Subject: Controller for our magnetically levitated turbomolecular pump

We build vacuum pumps and need a controller that levitates the pump's rotor and drives its motor. Our customers run it day and night on semiconductor tools. We expect to order 2,000 a year.

It goes into a half-rack bay on support rails, or stands on a bench. With anything under it removed, the unit must pass an opening of 201 x 116 mm; four M4 screws on 197 x 122.5 mm hold its front, which may cover 215 x 133 mm. The bay is open above and behind. Connectors included, it may reach 500 mm back from the mounting face. One person fits it, so 7 kg at most.

Mains is 200-240 V. The motor is three-phase, up to 750 Hz and 10 A a phase, and takes 500 W in run-up while the bearings work. The bearings have five axes: ten magnets (0.6 A steady, 2 A peak) and ten position sensors. Braking must take at least 150 W out of the rotor. If the mains fails, the rotor must stay levitated until it is slow enough to touch down.

Our cables fix the rear connectors: MIL-DTL-5015 18-10 for mains and 18-19 for the motor, MIL-DTL-26482 22-55 for the bearings, a 34-way rectangular socket for remote contacts, and a DE-9 socket for RS-485. A DE-9 plug for RS-232 belongs on the front, with keys, status lamps and a two-line display. Keys should need no more than 6 N.

It stands in room air at 0-40 °C, sees no water, and is wiped with alcohol. IP20 is enough. Any metal panel must measure 0.1 ohm or less to the earth screw.

Nothing inside should need replacing within three years. If the keypad or display fails, our technician wants to change the front as one piece, without lifting the cover.

# The design

**What the pump and the bay ask for**

Run-up is the worst electrical case: 500 W to the motor while the bearings work. A long stop is the worst thermal case, because braking power then becomes heat inside the box. Mains loss decides how the power is wired. The 201 x 116 opening and the 7 kg limit decide the case.

**1. Supply: a converter module onto a 48 V bus**

A mains transformer for this power weighs some 6 kg, which leaves 1 kg for all the rest. A full-brick converter weighs 190 g and gives 48 V x 14.6 A = 701 W. The bearings' feed takes up to 2 A x 48 V = 96 W, and drive losses, fan and logic about 45 W. That leaves some 560 W for the motor. At about 91% efficiency the input is 770 W, or 3.9 A at 200 V, so a two-pole 6 A rocker circuit breaker serves as switch and protection.

**2. Mains loss: the rotor feeds its own bearings**

A battery would carry the bearings too, but it adds mass and is a wearing part on a three-year limit. The spinning motor is already a generator. Its bridge feeds the bus, a diode keeps that energy from the dead supply, and all regulators hang on the motor's side of the diode.

The same path raises the bus during a stop. A brake transistor then switches in a 15 ohm resistor at about 55 V: 55² / 15 = 202 W, within its rating of 250 W in forced air.

**3. Two stacks over air tunnels**

The four large boards measure 88 x 240 mm each. In one layer, two abreast, they would need 480 mm of length, and the case has 418. So they stand in two stacks: heat sink, 14 mm spacers, lower board, 40 mm spacers, upper board. That is 25 + 14 + 1.6 + 40 + 1.6 = 82.2 mm of the 107 mm inside height.

Fins on the outside walls would take 25 mm a side from a 201 mm opening. Instead, the 6063 sinks stand fins down, so that the floor closes their gaps into tunnels. The flat tops carry the converter on one sink, and the bus diode and seven transistors on the other.

**4. One fan, and foam to steer its air**

Air enters 72 slots at the front of the cover (about 5,500 mm²), runs rearwards through the fins and leaves by an 80 mm fan. A 92 mm fan under the 120.5 mm ceiling would hang down to 28.5 mm above the bench, into the opening for the signal sockets, which ends at 38.

Foam dams block the easy way over the boards, leaving slots of 2 mm above them. Of an estimated 12 l/s, about 7 then pass the tunnels. Their area is 2 x 9 x 6 x 19 = 2,052 mm², which gives 3.4 m/s.

The brake resistor stands behind both sinks, so the air carries its heat away from them. A folded deflector turns the hot air up to the fan, away from the interface board.

**5. Case: folded channel, shallow cover, two rails**

Chassis and cover are 1.5 mm aluminium 5052, about 1 kg together. In steel they would weigh about 2 kg more, and the unit would reach 7.2 kg.

M4 in 1.5 mm sheet holds only 2.1 pitches. A 4 mm rail behind each seam holds 5.7, and its bevelled top leads the cover on.

The body is 195 x 110 mm. Over cover play and screw heads it measures 200.2 x 114.8 mm. The front panel reaches 10 mm below the body, so the 12 mm feet keep it 2 mm off a bench.

**6. Stainless ends**

Rear panel and front frame are 1.5 mm stainless 304 with extruded, tapped collars: 3 mm of thread, 4.3 pitches.

The remote and RS-485 sockets sit on their own 1 mm plate, with the interface board behind. They are screwed to the plate first and soldered last, so the joints carry no misfit.

The front panel, overlay, display and frame form one unit, held by four screws at the sides and one through the cover.

**7. Keys**

A 0.254 mm polycarbonate overlay covers the front and wipes clean. It runs on over the display's pane and the lamp holes, because bare acrylic and snap-in polycarbonate lenses may craze under alcohol. Its print leaves clear windows there, 79 x 16 mm for the display and 4.4 mm for each lamp. Its nine embossed keys stand 0.2 mm above the switch stems. The switch adds 0.25 mm of travel, so the film bends 0.45 mm in all.

**8. Earth**

Mains inlet, pump and rear panel each have their own wire and stud, with toothed washers that bite into the sheet.

**Making it at 2,000 a year**

- Chassis, cover, rear panel, frame, deflector: turret punch and press brake. Inside radius is one sheet thickness, and holes stay clear of the bends, the nearest by 1.5 mm.
- Front panel, interface plate, window seat, window: laser, with rounded corners.
- Rails: sawn strip, bevelled, drilled and tapped.
- Heat sinks: extruded, sawn, seat milled. The gaps are 6 mm wide and 19 deep, a ratio of 3.2.
- Overlay: printed, embossed and routed, so the key rims slope.
- Pads, insulator, labels, dams: steel-rule die.
- Boards: etched FR4, assembled and tested.
- Bought: converter, semiconductors, fan and guard, breaker, filter, brake resistor, thermistors, connectors, display, plug, feet, spacers, posts and fasteners.

**Order of assembly**

1. Press nuts, studs and standoffs into the chassis. Fit feet, filter, deflector, brake resistor, side dams and rails.
2. Build the rear panel on the bench with fan, breaker and receptacles. Fit it and make the earth connections.
3. Add the interface plate with its board, then the cable posts, then the complete front.
4. On each sink, place the power parts and lower the board. Screw the parts down through its access holes, then solder them, so the joints take no clamping strain.
5. Set both sinks against pegs in the floor and screw them from below.
6. Lay the power wiring, add the amplifier and control boards and plug in the rest of the wiring.
7. Close the cover, test and label.

**Check against the brief**

One change required below is not yet in the model: its supply board still lacks the discharge circuit.

| Target | Verdict |
|---|---|
| Opening 201 x 116 | Met as drawn: 200.2 x 114.8, feet off. The tolerances of folds, cover and screw heads have to be added up against the 0.8 mm left in width |
| Front within 215 x 133, M4 on 197 x 122.5 | Met: 210 x 130, with 4.8 mm holes on 197 x 122.5 |
| 500 mm behind the mounting face | Met: 418 + 21 = 439 mm |
| 7 kg | Met: 5.3 kg |
| 200-240 V | Met: converter takes 85-264 V; inlet, breaker and filter are rated 250 V |
| 500 W in run-up | Estimated at about 560 W by the sum above; to be tested |
| 750 Hz, 10 A a phase | Contacts carry 13 A; drive to be tested |
| Five axes, ten magnets and sensors | Met in count: ten amplifiers, ten sensor lines. Contacts rated 7.5 A carry the magnets' 2 A peak; the amplifiers' 0.6 A steady and 2 A peak, and levitation, to be tested |
| 150 W braking | Resistor takes about 200 W; braking over a whole stop to be tested |
| Levitated until touchdown | To be tested with the pump |
| Specified connectors | Met: 18-10, 18-19, 22-55, 34-way socket and DE-9 socket behind, DE-9 plug in front |
| Keys, lamps, two-line display in front | Met: nine keys, six lamp holes, 20 x 2 display |
| Keys 6 N | Estimated 3.8-4.8 N; to be tested |
| 0-40 °C | Sinks estimated near 70 and 52 °C in 40 °C air; to be tested |
| Alcohol wiping | Metal and hard-coated film should stand it, and the film covers the pane and the lamp holes; to be tested. How bright the lamps look through its clear windows is to be tested too |
| IP20 | Met: slots 4 mm, guard gaps over the blades 5.6 mm, too narrow for IP20's 12 mm test finger |
| 0.1 ohm to earth | To be tested |
| Three years without replacement | Fan estimated at five years; to be tested. The lives of the supply's capacitors and the display, at their temperatures inside, have to be worked out |
| Front changed as one piece | Five outside screws; whether the display ribbon has slack to be unplugged is to be tested, and if it has too little, it must be made longer |

**Trade-offs I accept, and one I don't**

- The brake resistor reaches an estimated 150 °C in a long stop. Its 200 W warm the fan's air by 200 / (0.012 x 1.15 x 1,005) = 14 K, which costs fan life. It has its own cut-out.
- The case clears the opening by only 0.8 mm in width, and does not fit between standard subrack rails.
- Only 1.35 mm of metal remains between the front's mounting holes and its top and bottom edges.
- There is no dust filter, so the slots need vacuuming.
- Not accepted, but open: the supply's capacitors need about five minutes to discharge before the cover comes off. The front can be off sooner, so safe access is missed. Before release the supply board must get a circuit that discharges them below 60 V by the time either can be off. Its resistance, its heat and whether it must be switched off while the unit runs have to be worked out from the capacitance and the time that the screws take.

design.py (build123d, millimetres) builds the pieces and their assembly, and ends with product, the parts list, where each made piece names the folder of its shop programs. Its other words: bodies: what moves as one, the first standing still; joins: how the copies of a body hold; joints: a tree, each at 0 in the pose drawn; holds_by: the pair that keeps a setting, or hand, or load; stops: copies that meet at the end of a range; order: each copy with the way it comes from, and how far; show: about six seconds of the product at work; yearly: how many are made in a year; spec: the ratings, loads, sizes and flows of such a product; harnesses: wires and cables with their ends, holds and runs, cut to length. Part 1 of 2:

FILE: design.py
"""Half-rack controller for a magnetically levitated turbomolecular pump. Its rear panel faces -y."""
from collections import namedtuple
from math import cos, radians, sin

from build123d import *


# Case
WIDTH, HEIGHT, DEPTH = 195, 110, 418
SHEET, BEND_R = 1.5, 1.5
FOLD = SHEET + BEND_R
FOOT_D, FOOT_H, FOOT_WEB = 20, 12, 5
BOTTOM, TOP = FOOT_H, FOOT_H + HEIGHT
FLOOR, CEILING, WALL = BOTTOM + SHEET, TOP - SHEET, WIDTH / 2 - SHEET
SEAM_Z, SEAM_GAP = 106.5, 0.4
M3_CLEAR, M4_CLEAR, BOARD_HOLE = 3.6, 4.8, 3.4
STANDOFF_D, STANDOFF_L, CLINCH_HOLE = 4.2, 8, {3: 4.2, 4: 5.4}
COLLAR_D, COLLAR_H = 4 + SHEET, 1.5  # extruded round the M4 threads in sheet
SIDE_YS = [11.5 + 128.5 * i for i in range(4)]
COVER_SCREW_Z, RAIL_SCREW_Z, FLANGE_SCREW_Z = SEAM_Z + 7.5, SEAM_Z - 7.5, 44
FRAME_SCREW_Y, TAB_X = 407.5, 86
FRAME_SCREW_ZS = [FLANGE_SCREW_Z, 80]
TOP_SCREWS = [(-TAB_X, SIDE_YS[0]), (TAB_X, SIDE_YS[0]), (0, FRAME_SCREW_Y)]
FLOOR_SCREW = (72, SIDE_YS[0])
RAIL_T, RAIL_H, RAIL_L, RAIL_LEAD, COVER_PLAY = 4, 25, 407, 1.5, 0.2
RAIL_Y = (SIDE_YS[0] + SIDE_YS[-1]) / 2
RAIL_HOLES = [(y - RAIL_Y, z - SEAM_Z) for y in SIDE_YS for z in (RAIL_SCREW_Z, COVER_SCREW_Z)]
VENT, VENT_PITCH, VENT_COUNT, VENT_Y = (20, 4), (22, 7), (8, 9), 369
LABEL, FILM = (80, 25), 0.15
LABELS = [(-50, 33), (50, 33), *[(0, 258 + 30 * i) for i in range(3)]]
FEET = [(x, y) for x in (-70, 70) for y in (45, 390)]


def corners(w, h, at=(0, 0)):
    return [(at[0] + i * w / 2, at[1] + j * h / 2) for i, j in ((-1, -1), (1, -1), (1, 1), (-1, 1))]


# Rear panel: places are (x, z)
REAR_Y, PANEL_TOP, PANEL_BOTTOM, SHOULDER_Z = 1, CEILING - 0.2, FLOOR + 0.5, 91.5
FAN_AT, FAN, FAN_T, FAN_PITCH, FAN_HUB = (6.5, 80), 80, 25, 71.5, 36
FAN_OPENING, FAN_CORNER, FAN_LEAD_ANGLE = 76.5, 13.5, 18
FAN_SCREWS = corners(FAN_PITCH, FAN_PITCH, FAN_AT)
BREAKER_AT, BREAKER_OPENING, BREAKER_PITCH, BREAKER_DEPTH = (-57, 103.5), (30.4, 16.4), 38, 32
BREAKER_SCREWS = [(BREAKER_AT[0] + i * BREAKER_PITCH / 2, BREAKER_AT[1]) for i in (-1, 1)]
BREAKER_TABS, TAB_L = (22, 10), 8
ROCKER_R, ROCKER_W, ROCKER_TILT, ROCKER_PIVOT = 12.5, 10, 13, 3
MAINS_AT, MOTOR_AT, BEARING_AT = (-57, 71.5), (75, 74), (72, 35)
MS_FLANGE, MS_PITCH, MS_THREAD, MS_LENGTH, MS_REAR, MS_BORE = 35, 27, 28.58, 22, 26, 23.6  # MIL-DTL-5015 shell 18, 1 1/8-18 UNEF
PT_FLANGE, PT_PITCH, PT_SHELL, PT_LENGTH, PT_REAR, PT_BORE = 39.7, 31.75, 34.9, 18, 33.4, 30.4  # MIL-DTL-26482 shell 22, bayonet
FLANGE_T, SHELL_BACK, CUP_L, SHELL_PLAY = 3, 10, 4, 0.6
MAINS_PINS = corners(7, 7)
MOTOR_PINS = corners(5.2, 12.2) + corners(12.4, 4.8) + [(0, -2.4), (0, 2.4)]
BEARING_PINS = [(2.85 * (i - 4), 3.3 * (j - (n - 1) / 2)) for i, n in enumerate((3, 6, 7, 8, 7, 8, 7, 6, 3)) for j in range(n)]
SHELL_SCREWS = corners(MS_PITCH, MS_PITCH, MAINS_AT) + corners(MS_PITCH, MS_PITCH, MOTOR_AT) + corners(PT_PITCH, PT_PITCH, BEARING_AT)
SPARE_AT, SPARE_D, SPARE_KEY, PLUG_D = (62.3, 107), 22, (5.4, 2), 25.5
EARTH_AT = (-86, 63.5)
PLATE_T = 1
PLATE_OUTLINE = [(-91.5, PANEL_BOTTOM), (50, PANEL_BOTTOM), (50, 39), (-34.3, 39), (-34.3, 53), (-91.5, 53)]
PLATE_SCREWS = [(-87.5, 21), (46.5, 21), (-37.8, 46), (-87.5, 46)]
HATCH = (-82, 41, 18, 38)  # left, right, bottom, top
REMOTE_AT, RS485_AT = (-36.5, 28.5), (18.5, 28)
REMOTE_BASE, REMOTE_NOSE, LUG_PITCH = (45.5, 13), (32.5, 9.5), 40
REMOTE_NECK, REMOTE_OPENING, REMOTE_LIFT, LUG_STUD = (31.2, 7.8), (32, 13.8), 2.8, 9  # lifted, its tails pass the opening
PORT_LABEL, PORT_LABEL_Z = (20, 5.5), 18.5
REMOTE_PINS = [(2.6 * i - start, z) for n, start, z in ((12, 14.3, 3), (10, 13, 0), (12, 14.3, -3)) for i in range(n)]
D_FLANGE, D_POSTS, D_BODY = (30.8, 12.5), 25, 6  # DE-9, IEC 60807-3
D_PINS = [(2.77 * (i - 2), 1.42) for i in range(5)] + [(2.77 * (i - 1.5), -1.42) for i in range(4)]
POST_THREAD, POST_PITCH, POST_REACH = 2.85, 0.635, 6  # 4-40 UNC; the posts end level with the shell

# A flange faces along `angle`, its outside `edge` from the origin; `span` and `holes` are measured along the bend
Flange = namedtuple("Flange", "angle edge span depth holes")
HOLE_DEPTH, TAB_DEPTH, LIP_X = SIDE_YS[0] - REAR_Y, 17, WALL - RAIL_T - 0.3
TAB_SPAN, SILL_SPAN, RELIEF = (81, LIP_X), (62, 82), 2  # reliefs as wide as a punch
LIP_SPAN = (SHOULDER_Z + RELIEF, CEILING - 2 * FOLD - RELIEF)
CHASSIS_FLANGES = [Flange(a, WIDTH / 2, (0, DEPTH), SEAM_Z - SEAM_GAP / 2 - BOTTOM,
                          [(y, RAIL_SCREW_Z - BOTTOM) for y in SIDE_YS] + [(SIDE_YS[0], FLANGE_SCREW_Z - BOTTOM)]
                          + [(FRAME_SCREW_Y, z - BOTTOM) for z in FRAME_SCREW_ZS]) for a in (0, 180)]
COVER_FLANGES = [Flange(a, WIDTH / 2 + COVER_PLAY, (0, DEPTH), TOP - SEAM_Z - SEAM_GAP / 2,
                        [(y, TOP - COVER_SCREW_Z) for y in SIDE_YS]) for a in (0, 180)]
REAR_FLANGES = [*[Flange(90, CEILING, sorted(i * x for x in TAB_SPAN), TAB_DEPTH, [(i * TAB_X, HOLE_DEPTH)]) for i in (-1, 1)],
                *[Flange(a, LIP_X, LIP_SPAN, 6.5, []) for a in (0, 180)],
                Flange(270, -FLOOR, SILL_SPAN, TAB_DEPTH, [(FLOOR_SCREW[0], HOLE_DEPTH)]),
                *[Flange(a, WALL, (FLOOR + FOLD + RELIEF, SHOULDER_Z), TAB_DEPTH, [(FLANGE_SCREW_Z, HOLE_DEPTH)]) for a in (0, 180)]]
FRAME_OPENING = (-79.5, 79.5, PANEL_BOTTOM, 111)
FRAME_FLANGES = [Flange(90, CEILING, (-88, 88), TAB_DEPTH, [(0, DEPTH - FRAME_SCREW_Y)]),
                 *[Flange(a, WALL, (FLOOR + FOLD, SHOULDER_Z), TAB_DEPTH, [(z, DEPTH - FRAME_SCREW_Y) for z in FRAME_SCREW_ZS]) for a in (0, 180)]]

# Front panel: places are (-x, z), as the operator sees them
FRONT, FRONT_T, FRONT_AT = (210, 130), 2, (0, BOTTOM + HEIGHT / 2)
RACK_HOLES, RACK_HOLE_D = corners(197, 122.5, FRONT_AT), 4.8  # M4; feet off, the case and its screws pass an opening of 201 x 116
FRONT_SCREWS = [(-84, 105), (84, 105)]
FRONT_STUDS = [(-86, 28), (86, 28)]
WINDOW_AT, PANE = (-11, 91), (85, 22)
SEAT, SEAT_T, SEAT_LEDGE = (101, 38), 1, 2  # behind the pane
RATING_LABEL_AT, RATING_LABEL, SERIAL_LABEL_AT, SERIAL_LABEL = (-64.5, 20), (30, 14), (-26, 15), (40, 6)
KEY_D, KEY_RISE, KEY_RAMP, KEY_HOLE = 14, 0.7, 0.9, 11  # the stems of the 8.5 mm switches end 0.2 under the keys
KEYS = [(-52.7 + 23.8 * i, 62.5 - 18.5 * j) for j in range(3) for i in range(4) if j < 2 or i == 3]
LAMPS, LAMP_D = [*[(42.7, z) for z in (98, 66, 58, 50, 42)], (7, 25.5)], 4.4
RS232_AT, RS232_OPENING = (61.8, 26), (35, 15)
DISPLAY, DISPLAY_PITCH, DISPLAY_GLASS, DISPLAY_GAP = (116, 37), (108, 29), (92, 22), 4  # 20 x 2 module
DISPLAY_PINS = [(-49 + 2.54 * i, -16) for i in range(14)]
DISPLAY_SCREWS = corners(*DISPLAY_PITCH, WINDOW_AT)
KEY_SCREWS = [(-47, 53), (2, 53), (33, 33), (70, 42), (-47, 25)]

# Inside: places are (x, y)
PCB, PAD_T, SHORT_SPACER, LONG_SPACER, SPACER_STUD = 1.6, 0.3, 14, 40, 6
SINK_W, SINK_L, SINK_H, SINK_BASE, FIN_PITCH, FIN_GAP, FIN_GAPS = 88, 240, 25, 6, 8.25, 6, 9
SUPPLY_AT, DRIVE_AT = (-46.5, 255), (46.5, 255)
SINK_TOP = FLOOR + SINK_H
LOWER_Z = SINK_TOP + SHORT_SPACER
UPPER_Z = LOWER_Z + PCB + LONG_SPACER
TIER_BOARD = (-SINK_W / 2, SINK_W / 2, -SINK_L / 2, SINK_L / 2)
TIER_HOLES = [(x, y) for x in (-40, 40) for y in (-102, 8, 102)]
STAR_POST, ACCESS_D = TIER_HOLES[3], 7.5  # the post that earths ground and screen; holes over the screws of the power parts
SINK_FEET = corners(80, 160)
PEG_D, PEG_H = 4.5, 0.8  # half-sheared from the floor: the heat sinks are set against them
PEGS = [(0, SUPPLY_AT[1] + y) for y in (-100, 100)] + [(x + FIN_PITCH / 2, y + (SINK_L + PEG_D) / 2 + 0.25) for x, y in (SUPPLY_AT, DRIVE_AT)]
PROBE_AT, PROBE_L, PROBE_D = (2 * FIN_PITCH, 108), 12, 4  # a thermistor on each heat sink
BRICK, BRICK_AT, BRICK_PITCH = (61.5, 117.3, 12.7), (0, 42), (50.8, 106.7)  # full brick
BRICK_SCREWS = corners(*BRICK_PITCH, BRICK_AT)
BRICK_PINS = [(8 * i, j * BRICK_PITCH[1] / 2) for j in (-1, 1) for i in range(-2, 3)]
DEVICE_REACH, DEVICE_PITCH, DEVICE_T = 19.75, 5.45, 5  # TO-247, legs bent up
DEVICES = [(3 * FIN_PITCH, 77 - 22 * i) for i in range(8)]  # bus diode, six bridge transistors, brake transistor
DEVICE_PAD, DEVICE_PAD_X, INSULATOR, INSULATOR_T, INSULATOR_Y = (28, 178), 21, (72, 100), 0.5, -69
INTERFACE_BOARD, INTERFACE_Z = (-80, 40, 3, 64), BOTTOM + STANDOFF_L
INTERFACE_SCREWS, TAIL_ROW = [(-74, 58), (2, 58)], 10
DISPLAY_BOARD = (-72, 78.5, 18, 110)
FILTER_AT, FILTER, FILTER_PITCH, FILTER_TABS = (-66, 99), (46, 40, 28), 52, (24, 26)
RESISTOR_AT, RESISTOR, RESISTOR_PITCH = (25, 108), (117, 50, 25.5), (124, 30)  # in the air that leaves the heat sinks
RESISTOR_DROP, RESISTOR_GAP, RESISTOR_FIN_PITCH, RESISTOR_GAPS = 4.5, (2.8, 17.5), 4, 29
RESISTOR_SCREWS = corners(*RESISTOR_PITCH, RESISTOR_AT)
EAR_T, BUSHING_H = 1.5, 2
UNIT_STUDS = [(FILTER_AT[0], FILTER_AT[1] + i * FILTER_PITCH / 2) for i in (-1, 1)]
DAM_Y, DAM_T, DAM_GAP = 275, 10, 2  # foam shuts the case round the fins, but for a slot over each board
COVER_DAM, BOARD_DAM = (2 * LIP_X, CEILING - UPPER_Z - PCB - DAM_GAP), (SINK_W, LONG_SPACER - DAM_GAP)
SIDE_DAM, CONVERTER_DAM, DRIVE_DAM = (5, 80), (13, SHORT_SPACER), (SINK_W, SHORT_SPACER)
DRIVE_DAM_NOTCH = (4, 35.5, -SHORT_SPACER / 2, -1.5)  # over the transistors
EARTH_STUDS, RING_T = [(-86.5, 50), (86.5, 50), (-86.5, 37)], 0.8  # mains, pump, rear panel
BOND_AT = (-62, 46)  # on the rear panel, behind the interface plate
TIE_POSTS, TIE_POST, TIE_POST_L = [(80, 64), (62, 64), (-12, 75), (-46, 70)], 8, 80
DEFLECTOR_SPAN, DEFLECTOR_Y, DEFLECTOR_FOOT = (-55, 39), 65, 16  # it turns the brake's hot air up, away from the interface board
DEFLECTOR_FLANGE, DEFLECTOR_STUDS = Flange(270, -DEFLECTOR_Y, DEFLECTOR_SPAN, 25, []), [(40, 75), TIE_POSTS[2]]

# Connections between the boards: the nets in the order of the pins, and each socket's place on its board
BUS_VOLTS, PHASES, AXES = 48, "UVW", ["X1", "Y1", "X2", "Y2", "Z"]
MAGNETS = [axis + side for axis in AXES for side in "PM"]
COIL_NETS = [f"COIL_{m}_{end}" for end in "AB" for m in MAGNETS]
SENSOR_NETS = [f"GAP_{m}" for m in MAGNETS] + ["CARRIER", "GND", "PUMP_TEMP", "GND", "PICKUP", "SCREEN"]
DRIVE_LINK = ["+12V", "+12V", "GND", "GND", "SUPPLY_TEMP", "DRIVE_TEMP", *[f"{kind}_{p}" for kind in ("ENABLE", "PWM") for p in PHASES],
              "BRAKE", "STALL", "GND", "GND", *[f"{kind}_{p}" for kind in ("EMF", "AMPS") for p in reversed(PHASES)], "BUS_SENSE", "GND"]
PROBE_NETS = ["DRIVE_TEMP", "GND", "SUPPLY_TEMP", "GND"]
AMPLIFIER_LINK = ["GND"] * 4 + [f"{kind}_{m}" for m in reversed(MAGNETS) for kind in ("PWM", "AMPS")] + ["GND"] * 2
DISPLAY_LINK = ["+5V", "GND", "SDA", "+3V3", "SCL", "GND", "TX232", "RX232", "GND", "+5V"]
INTERFACE_LINK = ["+12V", "GND", "SDA", "GND", "SCL", "GND", "TX485", "RX485", "GND", "DE485"]
LINK_X, END_Y = 34, 114
COIL_SOCKET_AT, COIL_SOCKET_PEGS = (-20.5, -109.5), [(-11.35, -5.8), (11.35, -5.8)]
DRIVE_HEADER_X, DISPLAY_HEADER_X, INTERFACE_HEADER_X, AMPLIFIER_HEADER_Y = 18, -18, -24, -30

# Finger guard, bought
WIRE, EYE_R, NECK, EYE_ANGLE = 1.6, 3, 60, 265
RING_RADII = [8.4 + 7.2 * i for i in range(5)]
LEG_SLOPE, LEG_R, CRANK, CRANK_RISE, NECK_FEED = 40, 18, 35, 2.2, 1
CRANK_FEED = (CRANK_RISE - 2 * EYE_R * (1 - cos(radians(CRANK)))) / sin(radians(CRANK))
CRANK_START = 2 * EYE_R * sin(radians(NECK)) + NECK_FEED
RING_RISE = CRANK_RISE - WIRE + 0.3  # the welds sink the rings into the legs
LEG_END = (FAN_PITCH / 2 - LEG_R * cos(radians(LEG_SLOPE))) / sin(radians(LEG_SLOPE))
WASHER_T, LOCK_T, WAVE_T = 0.8, 0.8, 0.5

UP, DOWN = (Align.CENTER, Align.CENTER, Align.MIN), (Align.CENTER, Align.CENTER, Align.MAX)


def shifted(points, *origins):
    return [(x + at[0], y + at[1]) for at in origins for x, y in points]


def between(left, right, low, high):
    return [(left, low), (right, low), (right, high), (left, high)]


def tails(pins, x):
    """Where the bent tails of a rear connector enter the interface board."""
    return [(x + u, REAR_Y + TAIL_ROW + v) for u, v in pins]


def device_legs(count):
    return [(-DEVICE_REACH, i * DEVICE_PITCH) for i in ((1, 0, -1) if count == 3 else (1, -1))]


# ---------------------------------------------------------------- sheet metal
def flange(f, tapped=False):
    """A flange folded down from a sheet whose outside is z = 0; tapped holes have an extruded M4 collar."""
    way = 1 if f.angle in (0, 270) else -1
    start, end = sorted(way * s for s in f.span)
    with BuildPart() as part:
        with BuildSketch(Plane.XZ.offset(-end)):
            with Locations((f.edge - FOLD, -FOLD)):
                Circle(FOLD)
                Circle(BEND_R, mode=Mode.SUBTRACT)
                Rectangle(FOLD, FOLD, align=Align.MIN, mode=Mode.INTERSECT)
            Polygon(*between(f.edge - SHEET, f.edge, -f.depth, -FOLD), align=None)
        extrude(amount=end - start)
        for along, depth in f.holes:
            with Locations(Location((f.edge, way * along, -depth), (0, 90, 0))):
                if tapped:
                    Cylinder(COLLAR_D / 2, SHEET + COLLAR_H, align=DOWN)
                Hole(2 if tapped else M4_CLEAR / 2, FOLD)
    return part.part.rotate(Axis.Z, f.angle)


def underside(points):
    return [(-x, y) for x, y in points]


FLOOR_HOLES = {M4_CLEAR: underside([FLOOR_SCREW] + shifted(SINK_FEET, SUPPLY_AT, DRIVE_AT)), CLINCH_HOLE[4]: underside(FEET),
               STANDOFF_D: underside(INTERFACE_SCREWS + RESISTOR_SCREWS),
               4: underside(EARTH_STUDS + UNIT_STUDS + TIE_POSTS + DEFLECTOR_STUDS[:1])}


def make_chassis():
    with BuildPart() as part:
        with BuildSketch():
            Rectangle(WIDTH - 2 * FOLD, DEPTH, align=(Align.CENTER, Align.MIN))
            for d, places in FLOOR_HOLES.items():
                with Locations(places):
                    Circle(d / 2, mode=Mode.SUBTRACT)
        extrude(amount=-SHEET)
        add([flange(f) for f in CHASSIS_FLANGES])
        with Locations(underside(PEGS)):
            Cylinder(PEG_D / 2, SHEET + PEG_H, align=DOWN)
            Hole(PEG_D / 2, PEG_H)
    return part.part


def make_cover():
    with BuildPart() as part:
        with BuildSketch():
            Rectangle(WIDTH + 2 * (COVER_PLAY - FOLD), DEPTH, align=(Align.CENTER, Align.MIN))
            with Locations((0, VENT_Y)), GridLocations(*VENT_PITCH, *VENT_COUNT):
                SlotOverall(*VENT, mode=Mode.SUBTRACT)
            with Locations(TOP_SCREWS):
                Circle(M4_CLEAR / 2, mode=Mode.SUBTRACT)
        extrude(amount=-SHEET)
        add([flange(f) for f in COVER_FLANGES])
    return part.part


REAR_HOLES = {M4_CLEAR: FAN_SCREWS, M3_CLEAR: BREAKER_SCREWS + SHELL_SCREWS, CLINCH_HOLE[3]: PLATE_SCREWS, SPARE_D: [SPARE_AT],
              MS_REAR + SHELL_PLAY: [MAINS_AT, MOTOR_AT], PT_REAR + SHELL_PLAY: [BEARING_AT], 4: [BOND_AT]}
SPARE_KEY_AT = (SPARE_AT[0] + SPARE_D / 2, SPARE_AT[1])
FAN_OCTAGON = [(i * (FAN_OPENING / 2 - a), j * (FAN_OPENING / 2 - b)) for i, j in ((1, 1), (-1, 1), (-1, -1), (1, -1))
               for a, b in ((0, FAN_CORNER), (FAN_CORNER, 0))[::i * j]]


def make_rear_panel():
    with BuildPart() as part:
        with BuildSketch():
            Polygon(*between(FOLD - WALL, WALL - FOLD, FLOOR + FOLD, SHOULDER_Z), align=None)
            Polygon(*between(FOLD - LIP_X, LIP_X - FOLD, SHOULDER_Z, CEILING - FOLD), align=None)
            Polygon(*between(-LIP_X, LIP_X, LIP_SPAN[1] + RELIEF, CEILING - FOLD), align=None)
            Polygon(*between(RELIEF - TAB_SPAN[0], TAB_SPAN[0] - RELIEF, CEILING - FOLD, PANEL_TOP), align=None)
            Polygon(*between(FOLD - WALL, SILL_SPAN[0] - RELIEF, PANEL_BOTTOM, FLOOR + FOLD), align=None)
            Polygon(*between(SILL_SPAN[1] + RELIEF, WALL - FOLD, PANEL_BOTTOM, FLOOR + FOLD), align=None)
            with Locations((SILL_SPAN[0] - RELIEF / 2, FLOOR + FOLD), (SILL_SPAN[1] + RELIEF / 2, FLOOR + FOLD),
                           *[(i * (TAB_SPAN[0] - RELIEF / 2), CEILING - FOLD) for i in (-1, 1)],
                           *[(i * (LIP_X - FOLD), SHOULDER_Z + RELIEF / 2) for i in (-1, 1)]):
                Rectangle(RELIEF, RELIEF, mode=Mode.SUBTRACT)
            Polygon(*between(*HATCH), align=None, mode=Mode.SUBTRACT)
            Polygon(*shifted(FAN_OCTAGON, FAN_AT), align=None, mode=Mode.SUBTRACT)
            with Locations(BREAKER_AT):
                Rectangle(*BREAKER_OPENING, mode=Mode.SUBTRACT)
            with Locations(SPARE_KEY_AT):
                SlotOverall(*SPARE_KEY, mode=Mode.SUBTRACT)
            for d, places in REAR_HOLES.items():
                with Locations(places):
                    Circle(d / 2, mode=Mode.SUBTRACT)
        extrude(amount=-SHEET)
        add([flange(f, tapped=True) for f in REAR_FLANGES])
        with Locations(EARTH_AT):
            Cylinder(COLLAR_D / 2, SHEET + COLLAR_H, align=DOWN)
            Hole(2, FOLD)
    return part.part


def make_front_frame():
    with BuildPart() as part:
        with BuildSketch():
            Polygon(*between(FOLD - WALL, WALL - FOLD, FLOOR + FOLD, CEILING - FOLD), align=None)
            Polygon(*between(*FRAME_OPENING), align=None, mode=Mode.SUBTRACT)
            with Locations(FRONT_STUDS):
                Circle(M4_CLEAR / 2, mode=Mode.SUBTRACT)
        extrude(amount=-SHEET)
        add([flange(f, tapped=True) for f in FRAME_FLANGES])
        with Locations(FRONT_SCREWS):
            Cylinder(COLLAR_D / 2, SHEET + COLLAR_H, align=DOWN)
            Hole(2, FOLD)
    return part.part


def make_air_deflector():
    with BuildPart() as part:
        with BuildSketch():
            Polygon(*between(*DEFLECTOR_SPAN, DEFLECTOR_Y + FOLD, DEFLECTOR_Y + DEFLECTOR_FOOT), align=None)
            with Locations(underside(DEFLECTOR_STUDS)):
                Circle(M4_CLEAR / 2, mode=Mode.SUBTRACT)
        extrude(amount=-SHEET)
        add(flange(DEFLECTOR_FLANGE))
    return part.part


def d_shape(width, height, radius):
    with BuildSketch() as sketch:
        Trapezoid(width, height, 80, rotation=180)
        fillet(sketch.vertices(), radius)
    return sketch.sketch


def d_cutout():
    """For a DE-9 that its posts draw against the back of a panel."""
    with BuildSketch() as sketch:
        add(d_shape(20, 10.6, 2.8))
        with GridLocations(D_POSTS, 0, 2, 1):
            Circle(1.6)
    return sketch.sketch


def make_interface_plate():
    with BuildPart() as part:
        with BuildSketch() as sketch:
            Polygon(*PLATE_OUTLINE, align=None)
            fillet(sketch.vertices(), 1.5)
            with Locations(REMOTE_AT):
                RectangleRounded(*REMOTE_OPENING, 0.5, mode=Mode.SUBTRACT)
                with GridLocations(LUG_PITCH, 0, 2, 1):
                    Circle(M3_CLEAR / 2, mode=Mode.SUBTRACT)
            with Locations(RS485_AT):
                add(d_cutout(), mode=Mode.SUBTRACT)
            with Locations(PLATE_SCREWS):
                Circle(M3_CLEAR / 2, mode=Mode.SUBTRACT)
        extrude(amount=PLATE_T)
    return part.part


def make_front_panel():
    with BuildPart() as part:
        with BuildSketch():
            with Locations(FRONT_AT):
                RectangleRounded(*FRONT, 1.5)
            with Locations(WINDOW_AT):
                RectangleRounded(PANE[0] + 0.4, PANE[1] + 0.4, 1.2, mode=Mode.SUBTRACT)
            with Locations(RS232_AT):
                add(d_cutout(), mode=Mode.SUBTRACT)
            for d, places in ((RACK_HOLE_D, RACK_HOLES), (M4_CLEAR, FRONT_SCREWS), (4, FRONT_STUDS), (KEY_HOLE, KEYS),
                              (LAMP_D, LAMPS), (STANDOFF_D, DISPLAY_SCREWS + KEY_SCREWS)):
                with Locations(places):
                    Circle(d / 2, mode=Mode.SUBTRACT)
        extrude(amount=FRONT_T)
    return part.part


SEAT_OPENING = [s - 2 * SEAT_LEDGE for s in PANE]


def make_window_seat():
    with BuildPart() as part:
        with BuildSketch():
            RectangleRounded(*SEAT, 2)
            RectangleRounded(*SEAT_OPENING, 1, mode=Mode.SUBTRACT)
        extrude(amount=SEAT_T)
    return part.part


def make_side_rail():
    with BuildPart() as part:
        Box(RAIL_T, RAIL_L, RAIL_H)
        chamfer(part.edges().filter_by(Axis.Y).group_by(Axis.Z)[-1], RAIL_LEAD)  # leads the cover and its dam in
        with Locations(Plane.YZ), Locations(RAIL_HOLES):
            Hole(2)
    return part.part


# ---------------------------------------------------------------- films and pads
OVERLAY, OVERLAY_T, OVERLAY_NOTCH, OVERLAY_R, OVERLAY_HOLE = (207, 127), 0.254, 12, 2.5, 11  # 10 mil film
OVERLAY_OUTLINE = shifted([(i * (OVERLAY[0] / 2 - a), j * (OVERLAY[1] / 2 - b)) for i, j in ((1, 1), (-1, 1), (-1, -1), (1, -1))
                           for a, b in ((0, OVERLAY_NOTCH), (OVERLAY_NOTCH, OVERLAY_NOTCH), (OVERLAY_NOTCH, 0))[::i * j]], FRONT_AT)


def make_overlay():
    with BuildPart() as part:
        with BuildSketch() as sketch:
            Polygon(*OVERLAY_OUTLINE, align=None)
            fillet(sketch.vertices(), OVERLAY_R)
            with Locations(RS232_AT):
                RectangleRounded(*RS232_OPENING, 1, mode=Mode.SUBTRACT)
            with Locations(FRONT_SCREWS):
                Circle(OVERLAY_HOLE / 2, mode=Mode.SUBTRACT)
        extrude(amount=OVERLAY_T)
        for z, mode in ((OVERLAY_T, Mode.ADD), (0, Mode.SUBTRACT)):  # embossed keys
            with Locations([(x, y, z) for x, y in KEYS]):
                Cone(KEY_D / 2, KEY_D / 2 - KEY_RAMP, KEY_RISE, align=UP, mode=mode)
    return part.part


def flat(size, thickness, holes=(), d=BOARD_HOLE):
    with BuildPart() as part:
        with BuildSketch():
            RectangleRounded(*size, 1)
            for at in holes:
                with Locations(at):
                    Circle(d / 2, mode=Mode.SUBTRACT)
        extrude(amount=thickness)
    return part.part


def make_window():
    return flat(PANE, FRONT_T)


def make_caution_label():
    return flat(LABEL, FILM)


def make_port_label():
    return flat(PORT_LABEL, FILM)


def make_rating_label():
    return flat(RATING_LABEL, FILM)


def make_serial_label():
    return flat(SERIAL_LABEL, FILM)


def make_insulator():
    return flat(INSULATOR, INSULATOR_T)


def make_cover_dam():
    return flat(COVER_DAM, DAM_T)


def make_board_dam():
    return flat(BOARD_DAM, DAM_T)


def make_side_dam():
    return flat(SIDE_DAM, DAM_T)


def make_converter_dam():
    return flat(CONVERTER_DAM, DAM_T)


def make_drive_dam():
    with BuildPart() as part:
        with BuildSketch() as sketch:
            Rectangle(*DRIVE_DAM)
            Polygon(*between(*DRIVE_DAM_NOTCH), align=None, mode=Mode.SUBTRACT)
            fillet(sketch.vertices(), 1)
        extrude(amount=DAM_T)
    return part.part


def make_converter_pad():
    return flat(BRICK[:2], PAD_T, corners(*BRICK_PITCH))


def make_transistor_pad():
    return flat(DEVICE_PAD, PAD_T, shifted(DEVICES, (-DEVICE_PAD_X, 0)))


# ---------------------------------------------------------------- heat sinks
SPACER_TAP, FOOT_TAP, TAP_RUNOUT, FIN_ROOT_R, FIN_TIP_R = 8, 10, 2.5, 0.8, 0.5


def make_sink(seat_holes):
    """Fins downward: with the floor they make air tunnels. The seat is z = 0."""
    with BuildPart() as part:
        with BuildSketch(Plane.XZ) as profile:
            Rectangle(SINK_W, SINK_H, align=(Align.CENTER, Align.MAX))
            with Locations((0, -SINK_H)), GridLocations(FIN_PITCH, 0, FIN_GAPS, 1):
                RectangleRounded(FIN_GAP, 2 * (SINK_H - SINK_BASE), FIN_ROOT_R, mode=Mode.SUBTRACT)
            fillet(profile.vertices().group_by(Axis.Y)[0], FIN_TIP_R)
        extrude(amount=SINK_L / 2, both=True)
        with Locations(seat_holes):
            Hole(1.5, SINK_BASE)
        with Locations(TIER_HOLES):
            CounterBoreHole(1.25, 1.5, SPACER_TAP, SPACER_TAP + TAP_RUNOUT)
        with Locations(Location((0, 0, -SINK_H), (180, 0, 0))), Locations(SINK_FEET):
            CounterBoreHole(1.65, 2, FOOT_TAP, FOOT_TAP + TAP_RUNOUT)
    return part.part


def make_supply_sink():
    return make_sink(BRICK_SCREWS + [PROBE_AT])


def make_drive_sink():
    return make_sink(DEVICES + [PROBE_AT])


# ---------------------------------------------------------------- finger guard
def guard_leg():
    """A V of wire with a cranked eye at each end, about the fan's centre."""
    with BuildPart() as part:
        with BuildLine(mode=Mode.PRIVATE) as crank:
            start = Line((CRANK_START - NECK_FEED, 0), (CRANK_START, 0))
            rise = JernArc(start @ 1, (1, 0), EYE_R, CRANK)
            slope = PolarLine(rise @ 1, CRANK_FEED, CRANK)
            level = JernArc(slope @ 1, slope % 1, EYE_R, -CRANK)
            Line(level @ 1, (LEG_END, CRANK_RISE))
        with BuildLine() as path:
            neck = JernArc(start @ 0, (-1, 0), EYE_R, -NECK)
            JernArc(neck @ 1, neck % 1, EYE_R, EYE_ANGLE)
            add(crank.line.rotate(Axis.X, 90))
            add(Pos(Z=CRANK_RISE) * JernArc((LEG_END, 0), (1, 0), LEG_R, 90 - LEG_SLOPE, mode=Mode.PRIVATE))
        half = Pos(FAN_PITCH / 2, FAN_PITCH / 2) * Rot(Z=180 + LEG_SLOPE) * path.wire()
        with BuildSketch(Plane(half @ 0, z_dir=half % 0)):
            Circle(WIRE / 2)
        sweep(path=half)
        mirror(about=Plane.XZ)
    return part.part


def make_finger_guard():
    leg = guard_leg()
    with BuildPart() as part:
        with Locations((0, 0, RING_RISE)):
            for radius in RING_RADII:
                Torus(radius, WIRE / 2)
        with PolarLocations(0, 2):
            add(leg)
    return part.part


# ---------------------------------------------------------------- boards
def board(extent, screws, pins=(), drill=1, access=(), opening=None):
    with BuildPart() as part:
        with BuildSketch():
            Polygon(*between(*extent), align=None)
            for d, places in ((BOARD_HOLE, screws), (drill, pins), (ACCESS_D, access)):
                if places:
                    with Locations(places):
                        Circle(d / 2, mode=Mode.SUBTRACT)
            if opening:
                with Locations(WINDOW_AT):
                    RectangleRounded(*opening, 1, mode=Mode.SUBTRACT)
        extrude(amount=PCB)
    return part.part


BRICK_DRILL, DEVICE_DRILL = 2.5, 1.7
SOCKET_PINS = underside(D_PINS)


def make_supply_board():
    return board(TIER_BOARD, TIER_HOLES, shifted(BRICK_PINS, BRICK_AT), BRICK_DRILL, BRICK_SCREWS)


def make_drive_board():
    return board(TIER_BOARD, TIER_HOLES, shifted(device_legs(2), DEVICES[0]) + shifted(device_legs(3), *DEVICES[1:]), DEVICE_DRILL, DEVICES)


def make_amplifier_board():
    return board(TIER_BOARD, TIER_HOLES, shifted(COIL_SOCKET_PEGS, COIL_SOCKET_AT), 3)


def make_control_board():
    return board(TIER_BOARD, TIER_HOLES)


def make_interface_board():
    return board(INTERFACE_BOARD, INTERFACE_SCREWS, tails(REMOTE_PINS, REMOTE_AT[0]) + tails(SOCKET_PINS, RS485_AT[0]))


def make_display_board():
    return board(DISPLAY_BOARD, DISPLAY_SCREWS + KEY_SCREWS, shifted(D_PINS, RS232_AT) + shifted(DISPLAY_PINS, WINDOW_AT),
                 opening=[s + 2 for s in DISPLAY_GLASS])


# ---------------------------------------------------------------- bought units; z = 0 is the face they sit on
def make_fan_frame():
    with BuildPart() as part:
        with BuildSketch():
            RectangleRounded(FAN, FAN, 4)
            Circle(38.5, mode=Mode.SUBTRACT)
            with GridLocations(FAN_PITCH, FAN_PITCH, 2, 2):
                Circle(2.25, mode=Mode.SUBTRACT)
        extrude(amount=-FAN_T)
        Cylinder(FAN_HUB / 2, 5, align=DOWN)
        Cylinder(4, 19, align=DOWN)
        with Locations((0, 0, -3)), PolarLocations(0, 4, FAN_LEAD_ANGLE), Locations((23, 13)):
            Box(28, 4, 2, align=DOWN)
        with Locations(Rot(Z=FAN_LEAD_ANGLE) * Pos(30, 13)):  # channel for the leads
            Box(44, 7, 3, align=DOWN, mode=Mode.SUBTRACT)
            with Locations((15, 0)):
                Box(10, 7, FAN_T, align=DOWN, mode=Mode.SUBTRACT)
    return part.part


def make_fan_cap():
    with BuildPart() as part:
        Cylinder(FAN_HUB / 2 - 1.5, FILM, align=UP)
    return part.part


def make_fan_rotor():
    with BuildPart() as part:
        with Locations((0, 0, -14.5)):
            with PolarLocations(26, 7):
                Box(24, 22, 1.2, rotation=(38, 0, 0))  # flat blades
            Cylinder(37.5, 17, mode=Mode.INTERSECT)
            Cylinder(FAN_HUB / 2, 17)
        Cylinder(4.04, 19, align=DOWN, mode=Mode.SUBTRACT)
    return part.part


def make_breaker():
    with BuildPart() as part:
        with Locations((0, 0, -SHEET)):
            Box(44, 19, 6, align=DOWN)
            Box(33, 19, BREAKER_DEPTH, align=DOWN)
            Box(BREAKER_OPENING[0] - 0.6, BREAKER_OPENING[1] - 0.6, SHEET + 1, align=UP)
            with GridLocations(BREAKER_PITCH, 0, 2, 1):
                Hole(1.5, 6)
            with GridLocations(*BREAKER_TABS, 2, 2):
                Box(6.3, 0.8, BREAKER_DEPTH + TAB_L, align=DOWN)
        chamfer(part.edges().group_by(Axis.Z)[-1], 0.5)
        with Locations((0, 0, -ROCKER_PIVOT - ROCKER_R * sin(radians(ROCKER_TILT)))):
            Box(2 * ROCKER_R + 0.6, ROCKER_W + 0.4, 10, align=UP, mode=Mode.SUBTRACT)
        with Locations((0, 0, -ROCKER_PIVOT)):
            Cylinder(1.55, ROCKER_W + 3.2, rotation=(90, 0, 0), mode=Mode.SUBTRACT)
    return part.part


def make_rocker():
    with BuildPart() as part:
        with BuildSketch(Plane.XZ):
            Circle(ROCKER_R)
            Polygon((-13, 0), (13, 0), (13, 8), (0, 5), (-13, 8), align=None, mode=Mode.INTERSECT)
        extrude(amount=ROCKER_W / 2, both=True)
        Cylinder(1.5, ROCKER_W + 3, rotation=(90, 0, 0))
    return part.part


def shell(side, pitch, d, length, rear_d, bore):
    with BuildPart() as part:
        with BuildSketch():
            RectangleRounded(side, side, 4)
            with GridLocations(pitch, pitch, 2, 2):
                Circle(1.65, mode=Mode.SUBTRACT)
        extrude(amount=FLANGE_T)
        Cylinder(d / 2, length, align=UP)
        chamfer(part.edges().group_by(Axis.Z)[-1], 0.6)
        Cylinder(rear_d / 2, SHELL_BACK, align=DOWN)
        Cylinder(bore / 2, length, align=UP, mode=Mode.SUBTRACT)
        Hole(rear_d / 2 - 1.2)
    return part.part


def make_threaded_shell():
    with BuildPart() as part:
        add(shell(MS_FLANGE, MS_PITCH, MS_THREAD, MS_LENGTH, MS_REAR, MS_BORE))
        with Locations((0, MS_BORE / 2)):  # key
            Box(1.5, 2.4, MS_LENGTH - 1, align=UP)
    return part.part


def make_bayonet_shell():
    with BuildPart() as part:
        add(shell(PT_FLANGE, PT_PITCH, PT_SHELL, PT_LENGTH, PT_REAR, PT_BORE))
        with Locations((0, 0, PT_LENGTH - 3)), PolarLocations(PT_SHELL / 2, 3, 30):
            Cylinder(1, 2.6, rotation=(0, 90, 0))
        for angle, width in ((90, 3.2), (198, 1.6), (240, 1.6), (298, 1.6), (350, 1.6)):  # keyways
            with PolarLocations(PT_BORE / 2, 1, angle):
                Box(1.8, width, PT_LENGTH, align=UP, mode=Mode.SUBTRACT)
    return part.part


def insert(rear_d, d, length, pins, contact):
    with BuildPart() as part:
        Cylinder(rear_d / 2 - 1.2, SHELL_BACK, align=DOWN)
        Cylinder(d / 2, length, align=UP)
        with Locations(pins):
            Cylinder(contact / 2 + 0.2, SHELL_BACK + CUP_L, align=DOWN)  # solder cups
            Cylinder(contact / 2, length, align=UP, mode=Mode.SUBTRACT)
    return part.part


def make_mains_insert():
    return insert(MS_REAR, 20, 4, MAINS_PINS, 2.4)


def make_mains_pin():
    with BuildPart() as part:
        Cylinder(1.2, 15, align=UP)
        fillet(part.edges().group_by(Axis.Z)[-1], 1)
    return part.part


def make_motor_insert():
    return insert(MS_REAR, 20, MS_LENGTH - 0.5, MOTOR_PINS, 2.1)


def make_bearing_insert():
    return insert(PT_REAR, 28, PT_LENGTH - 2, BEARING_PINS, 1.7)


def make_remote_socket():
    with BuildPart() as part:
        with Locations((0, 0, PLATE_T)):
            Box(*REMOTE_BASE, FLANGE_T, align=UP)
            Box(*REMOTE_NECK, 16, align=DOWN)
        with GridLocations(LUG_PITCH, 0, 2, 1):
            Hole(1.6)
        with Locations((0, 0, -TAIL_ROW)):  # its foot stands on the board
            Box(REMOTE_NECK[0], REMOTE_AT[1] - INTERFACE_Z - PCB, 10, align=(Align.CENTER, Align.MAX, Align.CENTER))
        with BuildSketch(Plane.XY.offset(PLATE_T + FLANGE_T)):
            RectangleRounded(*REMOTE_NOSE, 1)
            with Locations(REMOTE_PINS):
                Circle(0.85, mode=Mode.SUBTRACT)
            with Locations((REMOTE_NOSE[0] / 2, 0)):
                SlotOverall(7, 1.8, mode=Mode.SUBTRACT)
        extrude(amount=7)
        with Locations([(x, -7, -TAIL_ROW - y) for x, y in REMOTE_PINS]):
            Cylinder(0.4, 5, rotation=(90, 0, 0))
    return part.part


def make_latch_lug():
    with BuildPart() as part:
        Box(5, 7, 1, align=UP)
        Cylinder(1.6, 7, align=UP)
        Cylinder(1.5, LUG_STUD, align=DOWN)
        with Locations((2.3, 0)):
            Box(1.6, 8, 7.5, align=UP)
        with Locations((0, 0, 7)):
            Hole(0.9, 5)
    return part.part


def d_shell(width, height):
    with BuildPart() as part:
        with BuildSketch():
            RectangleRounded(*D_FLANGE, 1)
            with GridLocations(D_POSTS, 0, 2, 1):
                Circle(POST_THREAD / 2, mode=Mode.SUBTRACT)
        extrude(amount=-D_BODY)
        with BuildSketch():
            add(d_shape(width, height, 2.6))
            add(d_shape(width - 1, height - 0.9, 2.2), mode=Mode.SUBTRACT)
        extrude(amount=6)
    return part.part


def make_rs485_socket():
    with BuildPart() as part:
        add(d_shell(17, 7.9))
        Box(18, D_FLANGE[1], 14, align=DOWN)
        with Locations([(x, -7, -TAIL_ROW - y) for x, y in SOCKET_PINS]):
            Cylinder(0.4, 5, rotation=(90, 0, 0))
    return part.part


def make_rs485_insert():
    with BuildPart() as part:
        with BuildSketch():
            add(d_shape(16, 7, 2.2))
            with Locations(D_PINS):
                Circle(0.55, mode=Mode.SUBTRACT)
        extrude(amount=6.2)
    return part.part


def make_rs232_plug():
    with BuildPart() as part:
        add(d_shell(18.6, 9.2))
        with Locations([(x, y, 5) for x, y in D_PINS]):
            Cylinder(0.45, 14, align=DOWN)
    return part.part


def make_jack_post(panel):
    return hex_post(4.75, POST_REACH - panel, POST_THREAD, 5, POST_REACH - panel - 0.7)


def make_blanking_plug():
    r = SPARE_D / 2 - 0.05
    with BuildPart() as part:
        with BuildSketch(Plane.XZ) as section:
            Polygon((0, 0), (r - 1, 0), (r - 1, -7), (r - 0.3, -7), (r + 0.5, -SHEET - 0.5), (r + 0.5, -SHEET), (r, -SHEET), (r, 0),
                    (PLUG_D / 2, 0), (PLUG_D / 2, 1.5), (0, 1.5), align=None)
            fillet(section.vertices().group_by(Axis.X)[-1].sort_by(Axis.Y)[-1], 1.2)
        revolve(axis=Axis.Z)
        with PolarLocations(r, 6, 30):
            Box(4, 4, 7, align=DOWN, mode=Mode.SUBTRACT)
    return part.part


def make_mains_filter():
    with BuildPart() as part:
        Box(*FILTER, align=UP)
        fillet(part.edges().group_by(Axis.Z)[-1], 2)
        Box(24, FILTER_PITCH + 10, EAR_T, align=UP)
        with GridLocations(0, FILTER_PITCH, 1, 2):
            Hole(M4_CLEAR / 2)
    return part.part


def make_filter_terminal():
    with BuildPart() as part:
        Box(10, FILTER_TABS[1] + 6, BUSHING_H, align=UP)
        with GridLocations(0, FILTER_TABS[1], 1, 2):
            Box(6.3, 0.8, BUSHING_H + TAB_L, align=UP)
    return part.part


def make_brake_resistor():
    with BuildPart() as part:
        Box(RESISTOR_PITCH[0] + 7, RESISTOR_PITCH[1] + 10, EAR_T, align=UP)
        with GridLocations(*RESISTOR_PITCH, 2, 2):
            Hole(2)
        with Locations((0, 0, -RESISTOR_DROP)):
            Box(*RESISTOR, align=UP)
            with GridLocations(RESISTOR_FIN_PITCH, 0, RESISTOR_GAPS, 1):
                Box(RESISTOR_GAP[0], RESISTOR[1], RESISTOR_GAP[1], align=UP, mode=Mode.SUBTRACT)
    return part.part


def make_thermistor():
    with BuildPart() as part:
        Cylinder(3.5, RING_T, align=UP)
        Box(PROBE_D, PROBE_L, RING_T, align=(Align.CENTER, Align.MIN, Align.MIN))
        with Locations((0, PROBE_L)):
            Box(PROBE_D, 7, PROBE_D, align=(Align.CENTER, Align.MAX, Align.MIN))
        Hole(1.6)
    return part.part


def make_converter():
    with BuildPart() as part:
        add(flat(BRICK[:2], BRICK[2], corners(*BRICK_PITCH), BOARD_HOLE))
        with Locations(BRICK_PINS):
            Cylinder(1.05, BRICK[2] + 5, align=UP)
    return part.part


def make_to247(legs):
    with BuildPart() as part:
        with Locations((-4.3, 0)):
            Box(20.9, 15.9, DEVICE_T, align=UP)
        Hole(1.8)
        with Locations([(x, y, 2) for x, y in device_legs(legs)]):
            Box(0.6, 1.2, 14.5, align=UP)
            Box(6, 1.2, 0.6, align=(Align.MIN, Align.CENTER, Align.MIN))
    return part.part


def make_display():
    with BuildPart() as part:
        add(Pos(Z=-PCB) * flat(DISPLAY, PCB, corners(*DISPLAY_PITCH), 3.5))
        Box(*DISPLAY_GLASS, 9, align=UP)
        with Locations(DISPLAY_PINS):
            Box(0.64, 0.64, DISPLAY_GAP + PCB + 1.5, align=UP)
    return part.part


def make_foot():
    with BuildPart() as part:
        Cone(FOOT_D / 2 - 1.5, FOOT_D / 2, FOOT_H, align=UP)
        Cylinder(4.75, FOOT_H - FOOT_WEB, align=UP, mode=Mode.SUBTRACT)
        Hole(2.1)
    return part.part


# ---------------------------------------------------------------- fasteners
PAN_HEADS, BINDING_HEAD = {3: (5.6, 2.4), 4: (8, 3.1)}, (8.3, 2.4)  # ISO 7045; JIS B 1111

def make_screw(d, length, head=None):
    head_d, head_h = head or PAN_HEADS[d]
    with BuildPart() as part:
        Cylinder(head_d / 2, head_h, align=UP)
        fillet(part.edges().group_by(Axis.Z)[-1], 0.55 * head_h)
        Cylinder(d / 2, length, align=DOWN)
        with BuildSketch(Plane.XZ, Plane.YZ):  # cross recess
            Polygon((-0.55 * d, head_h), (0, 0.3), (0.55 * d, head_h), align=None)
        extrude(amount=d / 8, both=True, mode=Mode.SUBTRACT)
    return part.part


def hex_post(across, length, d, stud, tapped):
    with BuildPart() as part:
        with BuildSketch():
            RegularPolygon(across / 2, 6, major_radius=False)
        extrude(amount=length)
        if stud:
            Cylinder(d / 2, stud, align=DOWN)
        with Locations((0, 0, length)):
            Hole(d / 2, tapped)
    return part.part


def make_spacer(length):
    return hex_post(5.5, length, 3, SPACER_STUD, 7)


def make_tie_post():
    return hex_post(TIE_POST, TIE_POST_L, 4, 0, 12)


def make_nut():
    return hex_post(7, 3.2, 4, 0, 3.2)


def make_lock_nut():
    with BuildPart() as part:
        add(hex_post(5.5, 2.4, 3, 0, 2.4))
        Cylinder(2.6, 4, align=UP)
        Hole(1.5)
    return part.part


def make_ring(d, bore, length):
    with BuildPart() as part:
        Cylinder(d / 2, length, align=UP)
        Hole(bore / 2)
    return part.part


def make_toothed_washer():
    with BuildPart() as part:
        add(make_ring(9.4, 4.3, LOCK_T))
        with PolarLocations(4.7, 8):
            Box(2.4, 1.4, LOCK_T, align=UP, mode=Mode.SUBTRACT)
    return part.part


def make_clinch_nut(d, body, height):
    with BuildPart() as part:
        Cylinder(body / 2, height, align=UP)
        Cylinder(CLINCH_HOLE[d] / 2, 0.9, align=DOWN)
        Hole(d / 2)
    return part.part


def make_stud():
    with BuildPart() as part:
        Cylinder(2, 10, align=UP)
    return part.part


# ---------------------------------------------------------------- places
def rear(at=(0, 0), out=0):
    return Location((at[0], REAR_Y - out, at[1]), (90, 0, 0))


def front(at=(0, 0), out=0):
    return Location((-at[0], DEPTH + out, at[1]), (-90, 0, 180))


def below(at, z):
    return Location((*at, z), (0, 180, 0))


def hanging(x, z, size):
    return Location((x, DAM_Y + DAM_T / 2, z - size[1] / 2), (90, 0, 0))


def sides(places):
    return [Location((i * WIDTH / 2, y, z), (0, 90 * i, 0)) for i in (-1, 1) for y, z in places]


KEY_FACE = FRONT_T - STANDOFF_L
LABEL_FACE = FRONT_T + OVERLAY_T
DISPLAY_FACE = KEY_FACE - PCB - DISPLAY_GAP
TIER_POSTS = shifted(TIER_HOLES, SUPPLY_AT, DRIVE_AT)
PROBES = shifted([PROBE_AT], DRIVE_AT, SUPPLY_AT)
CONVERTER_AT, = shifted([BRICK_AT], SUPPLY_AT)
DIODE_AT, *TRANSISTORS_AT = shifted(DEVICES, DRIVE_AT)

if __name__ == "__main__":
    case_screw, sink_screw = make_screw(4, 6, BINDING_HEAD), make_screw(4, 10, BINDING_HEAD)
    m4x8, m4x10, m4x35 = make_screw(4, 8), make_screw(4, 10), make_screw(4, 35)
    m3x6, m3x10, m3x20 = make_screw(3, 6), make_screw(3, 10), make_screw(3, 20)
    washer, lock_washer, toothed_washer = make_ring(9, 4.3, WASHER_T), make_ring(7.6, 4.1, LOCK_T), make_toothed_washer()
    standoff, sleeve, wave_washer = make_ring(STANDOFF_D, 3, STANDOFF_L), make_ring(6, 3.2, DISPLAY_GAP), make_ring(7, 3.2, WAVE_T)
    short_spacer, long_spacer, tie_post = make_spacer(SHORT_SPACER), make_spacer(LONG_SPACER), make_tie_post()
    rear_post, front_post, thermistor = make_jack_post(PLATE_T), make_jack_post(FRONT_T), make_thermistor()
    clinch_nut, plate_nut = make_clinch_nut(4, 7.9, 2), make_clinch_nut(3, 6.3, 1.5)
    nut, lock_nut, stud, foot = make_nut(), make_lock_nut(), make_stud(), make_foot()
    rail, label, port_label, threaded_shell = make_side_rail(), make_caution_label(), make_port_label(), make_threaded_shell()
    board_dam, side_dam, converter_dam = make_board_dam(), make_side_dam(), make_converter_dam()
    mains_pin, lug, terminal, transistor = make_mains_pin(), make_latch_lug(), make_filter_terminal(), make_to247(3)
    assembly = Compound(children=[
        below((0, 0), BOTTOM) * make_chassis(),  # Chassis-1
        Pos(0, 0, TOP) * make_cover(),  # Cover-1
        *[Pos(i * (WALL - RAIL_T / 2), RAIL_Y, SEAM_Z) * rail for i in (-1, 1)],  # Side rail
        *[Pos(*at, TOP) * label for at in LABELS],  # Caution label
        *[Pos(*at, TOP) * case_screw for at in TOP_SCREWS],  # Top screw
        *[place * Pos(Z=COVER_PLAY) * case_screw for place in sides([(y, COVER_SCREW_Z) for y in SIDE_YS])],  # Cover screw
        *[place * case_screw for place in sides([(y, RAIL_SCREW_Z) for y in SIDE_YS])],  # Rail screw
        *[place * case_screw for place in sides([(SIDE_YS[0], FLANGE_SCREW_Z)])],  # Flange screw
        *[place * case_screw for place in sides([(FRAME_SCREW_Y, z) for z in FRAME_SCREW_ZS])],  # Frame screw
        below(FLOOR_SCREW, BOTTOM) * case_screw,  # Floor screw-1
        *[Pos(*at, FLOOR) * clinch_nut for at in FEET],  # Clinch nut
        *[Pos(*at, BOTTOM) * standoff for at in INTERFACE_SCREWS + RESISTOR_SCREWS],  # Floor standoff
        *[Pos(*at, BOTTOM) * stud for at in EARTH_STUDS],  # Earth stud
        *[Pos(*at, FLOOR) * toothed_washer for at in EARTH_STUDS],  # Stud washer
        *[Pos(*at, FLOOR + LOCK_T + RING_T) * lock_washer for at in EARTH_STUDS],  # Stud lock washer
        *[Pos(*at, FLOOR + 2 * LOCK_T + RING_T) * nut for at in EARTH_STUDS],  # Earth nut
        *[Pos(*at, BOTTOM) * stud for at in TIE_POSTS],  # Post stud
        *[below(at, FLOOR + SHEET * (at in DEFLECTOR_STUDS) + TIE_POST_L) * Rot(Z=30) * tie_post for at in TIE_POSTS],  # Tie post
        below((0, 0), FLOOR) * make_air_deflector(),  # Air deflector-1
        Pos(*DEFLECTOR_STUDS[0], BOTTOM) * stud,  # Deflector stud-1
        Pos(*DEFLECTOR_STUDS[0], FLOOR + SHEET) * nut,  # Deflector nut-1
        *[Pos(*at) * foot for at in FEET],  # Foot
        *[below(at, BOTTOM - FOOT_WEB) * m4x10 for at in FEET],  # Foot screw

        rear() * make_rear_panel(),  # Rear panel-1
        *[rear(at, -SHEET) * Rot(X=180) * plate_nut for at in PLATE_SCREWS],  # Plate nut
        rear(FAN_AT, -SHEET) * make_fan_frame(),  # Fan frame-1
        rear(FAN_AT, -SHEET) * make_fan_rotor(),  # Fan rotor-1
        rear(FAN_AT, -SHEET) * make_fan_cap(),  # Fan cap-1
        rear(FAN_AT, WIRE / 2) * make_finger_guard(),  # Finger guard-1
        *[rear(at, WIRE) * washer for at in FAN_SCREWS],  # Fan washer
        *[rear(at, WIRE + WASHER_T) * lock_washer for at in FAN_SCREWS],  # Lock washer
        *[rear(at, WIRE + WASHER_T + LOCK_T) * m4x35 for at in FAN_SCREWS],  # Fan screw
        *[rear(at, -SHEET - FAN_T) * Rot(X=180) * nut for at in FAN_SCREWS],  # Fan nut
        rear(BREAKER_AT) * make_breaker(),  # Breaker-1
        rear(BREAKER_AT, -ROCKER_PIVOT) * Rot(Y=-ROCKER_TILT) * make_rocker(),  # Rocker-1
        *[rear(at) * m3x6 for at in BREAKER_SCREWS],  # Breaker screw
        rear(MAINS_AT) * threaded_shell,  # Mains receptacle-1
        rear(MAINS_AT) * make_mains_insert(),  # Mains insert-1
        *[rear(at) * mains_pin for at in shifted(MAINS_PINS, MAINS_AT)],  # Mains pin
        rear(MOTOR_AT) * threaded_shell,  # Motor receptacle-1
        rear(MOTOR_AT) * make_motor_insert(),  # Motor insert-1
        rear(BEARING_AT) * make_bayonet_shell(),  # Levitation receptacle-1
        rear(BEARING_AT) * make_bearing_insert(),  # Levitation insert-1
        *[rear(at, FLANGE_T) * m3x10 for at in SHELL_SCREWS],  # Receptacle screw
        *[rear(at, -SHEET) * Rot(X=180) * lock_nut for at in SHELL_SCREWS],  # Receptacle nut
        rear(SPARE_AT) * make_blanking_plug(),  # Blanking plug-1
        rear(EARTH_AT) * toothed_washer,  # Earth washer-1
        rear(EARTH_AT, LOCK_T) * m4x8,  # Earth screw-1
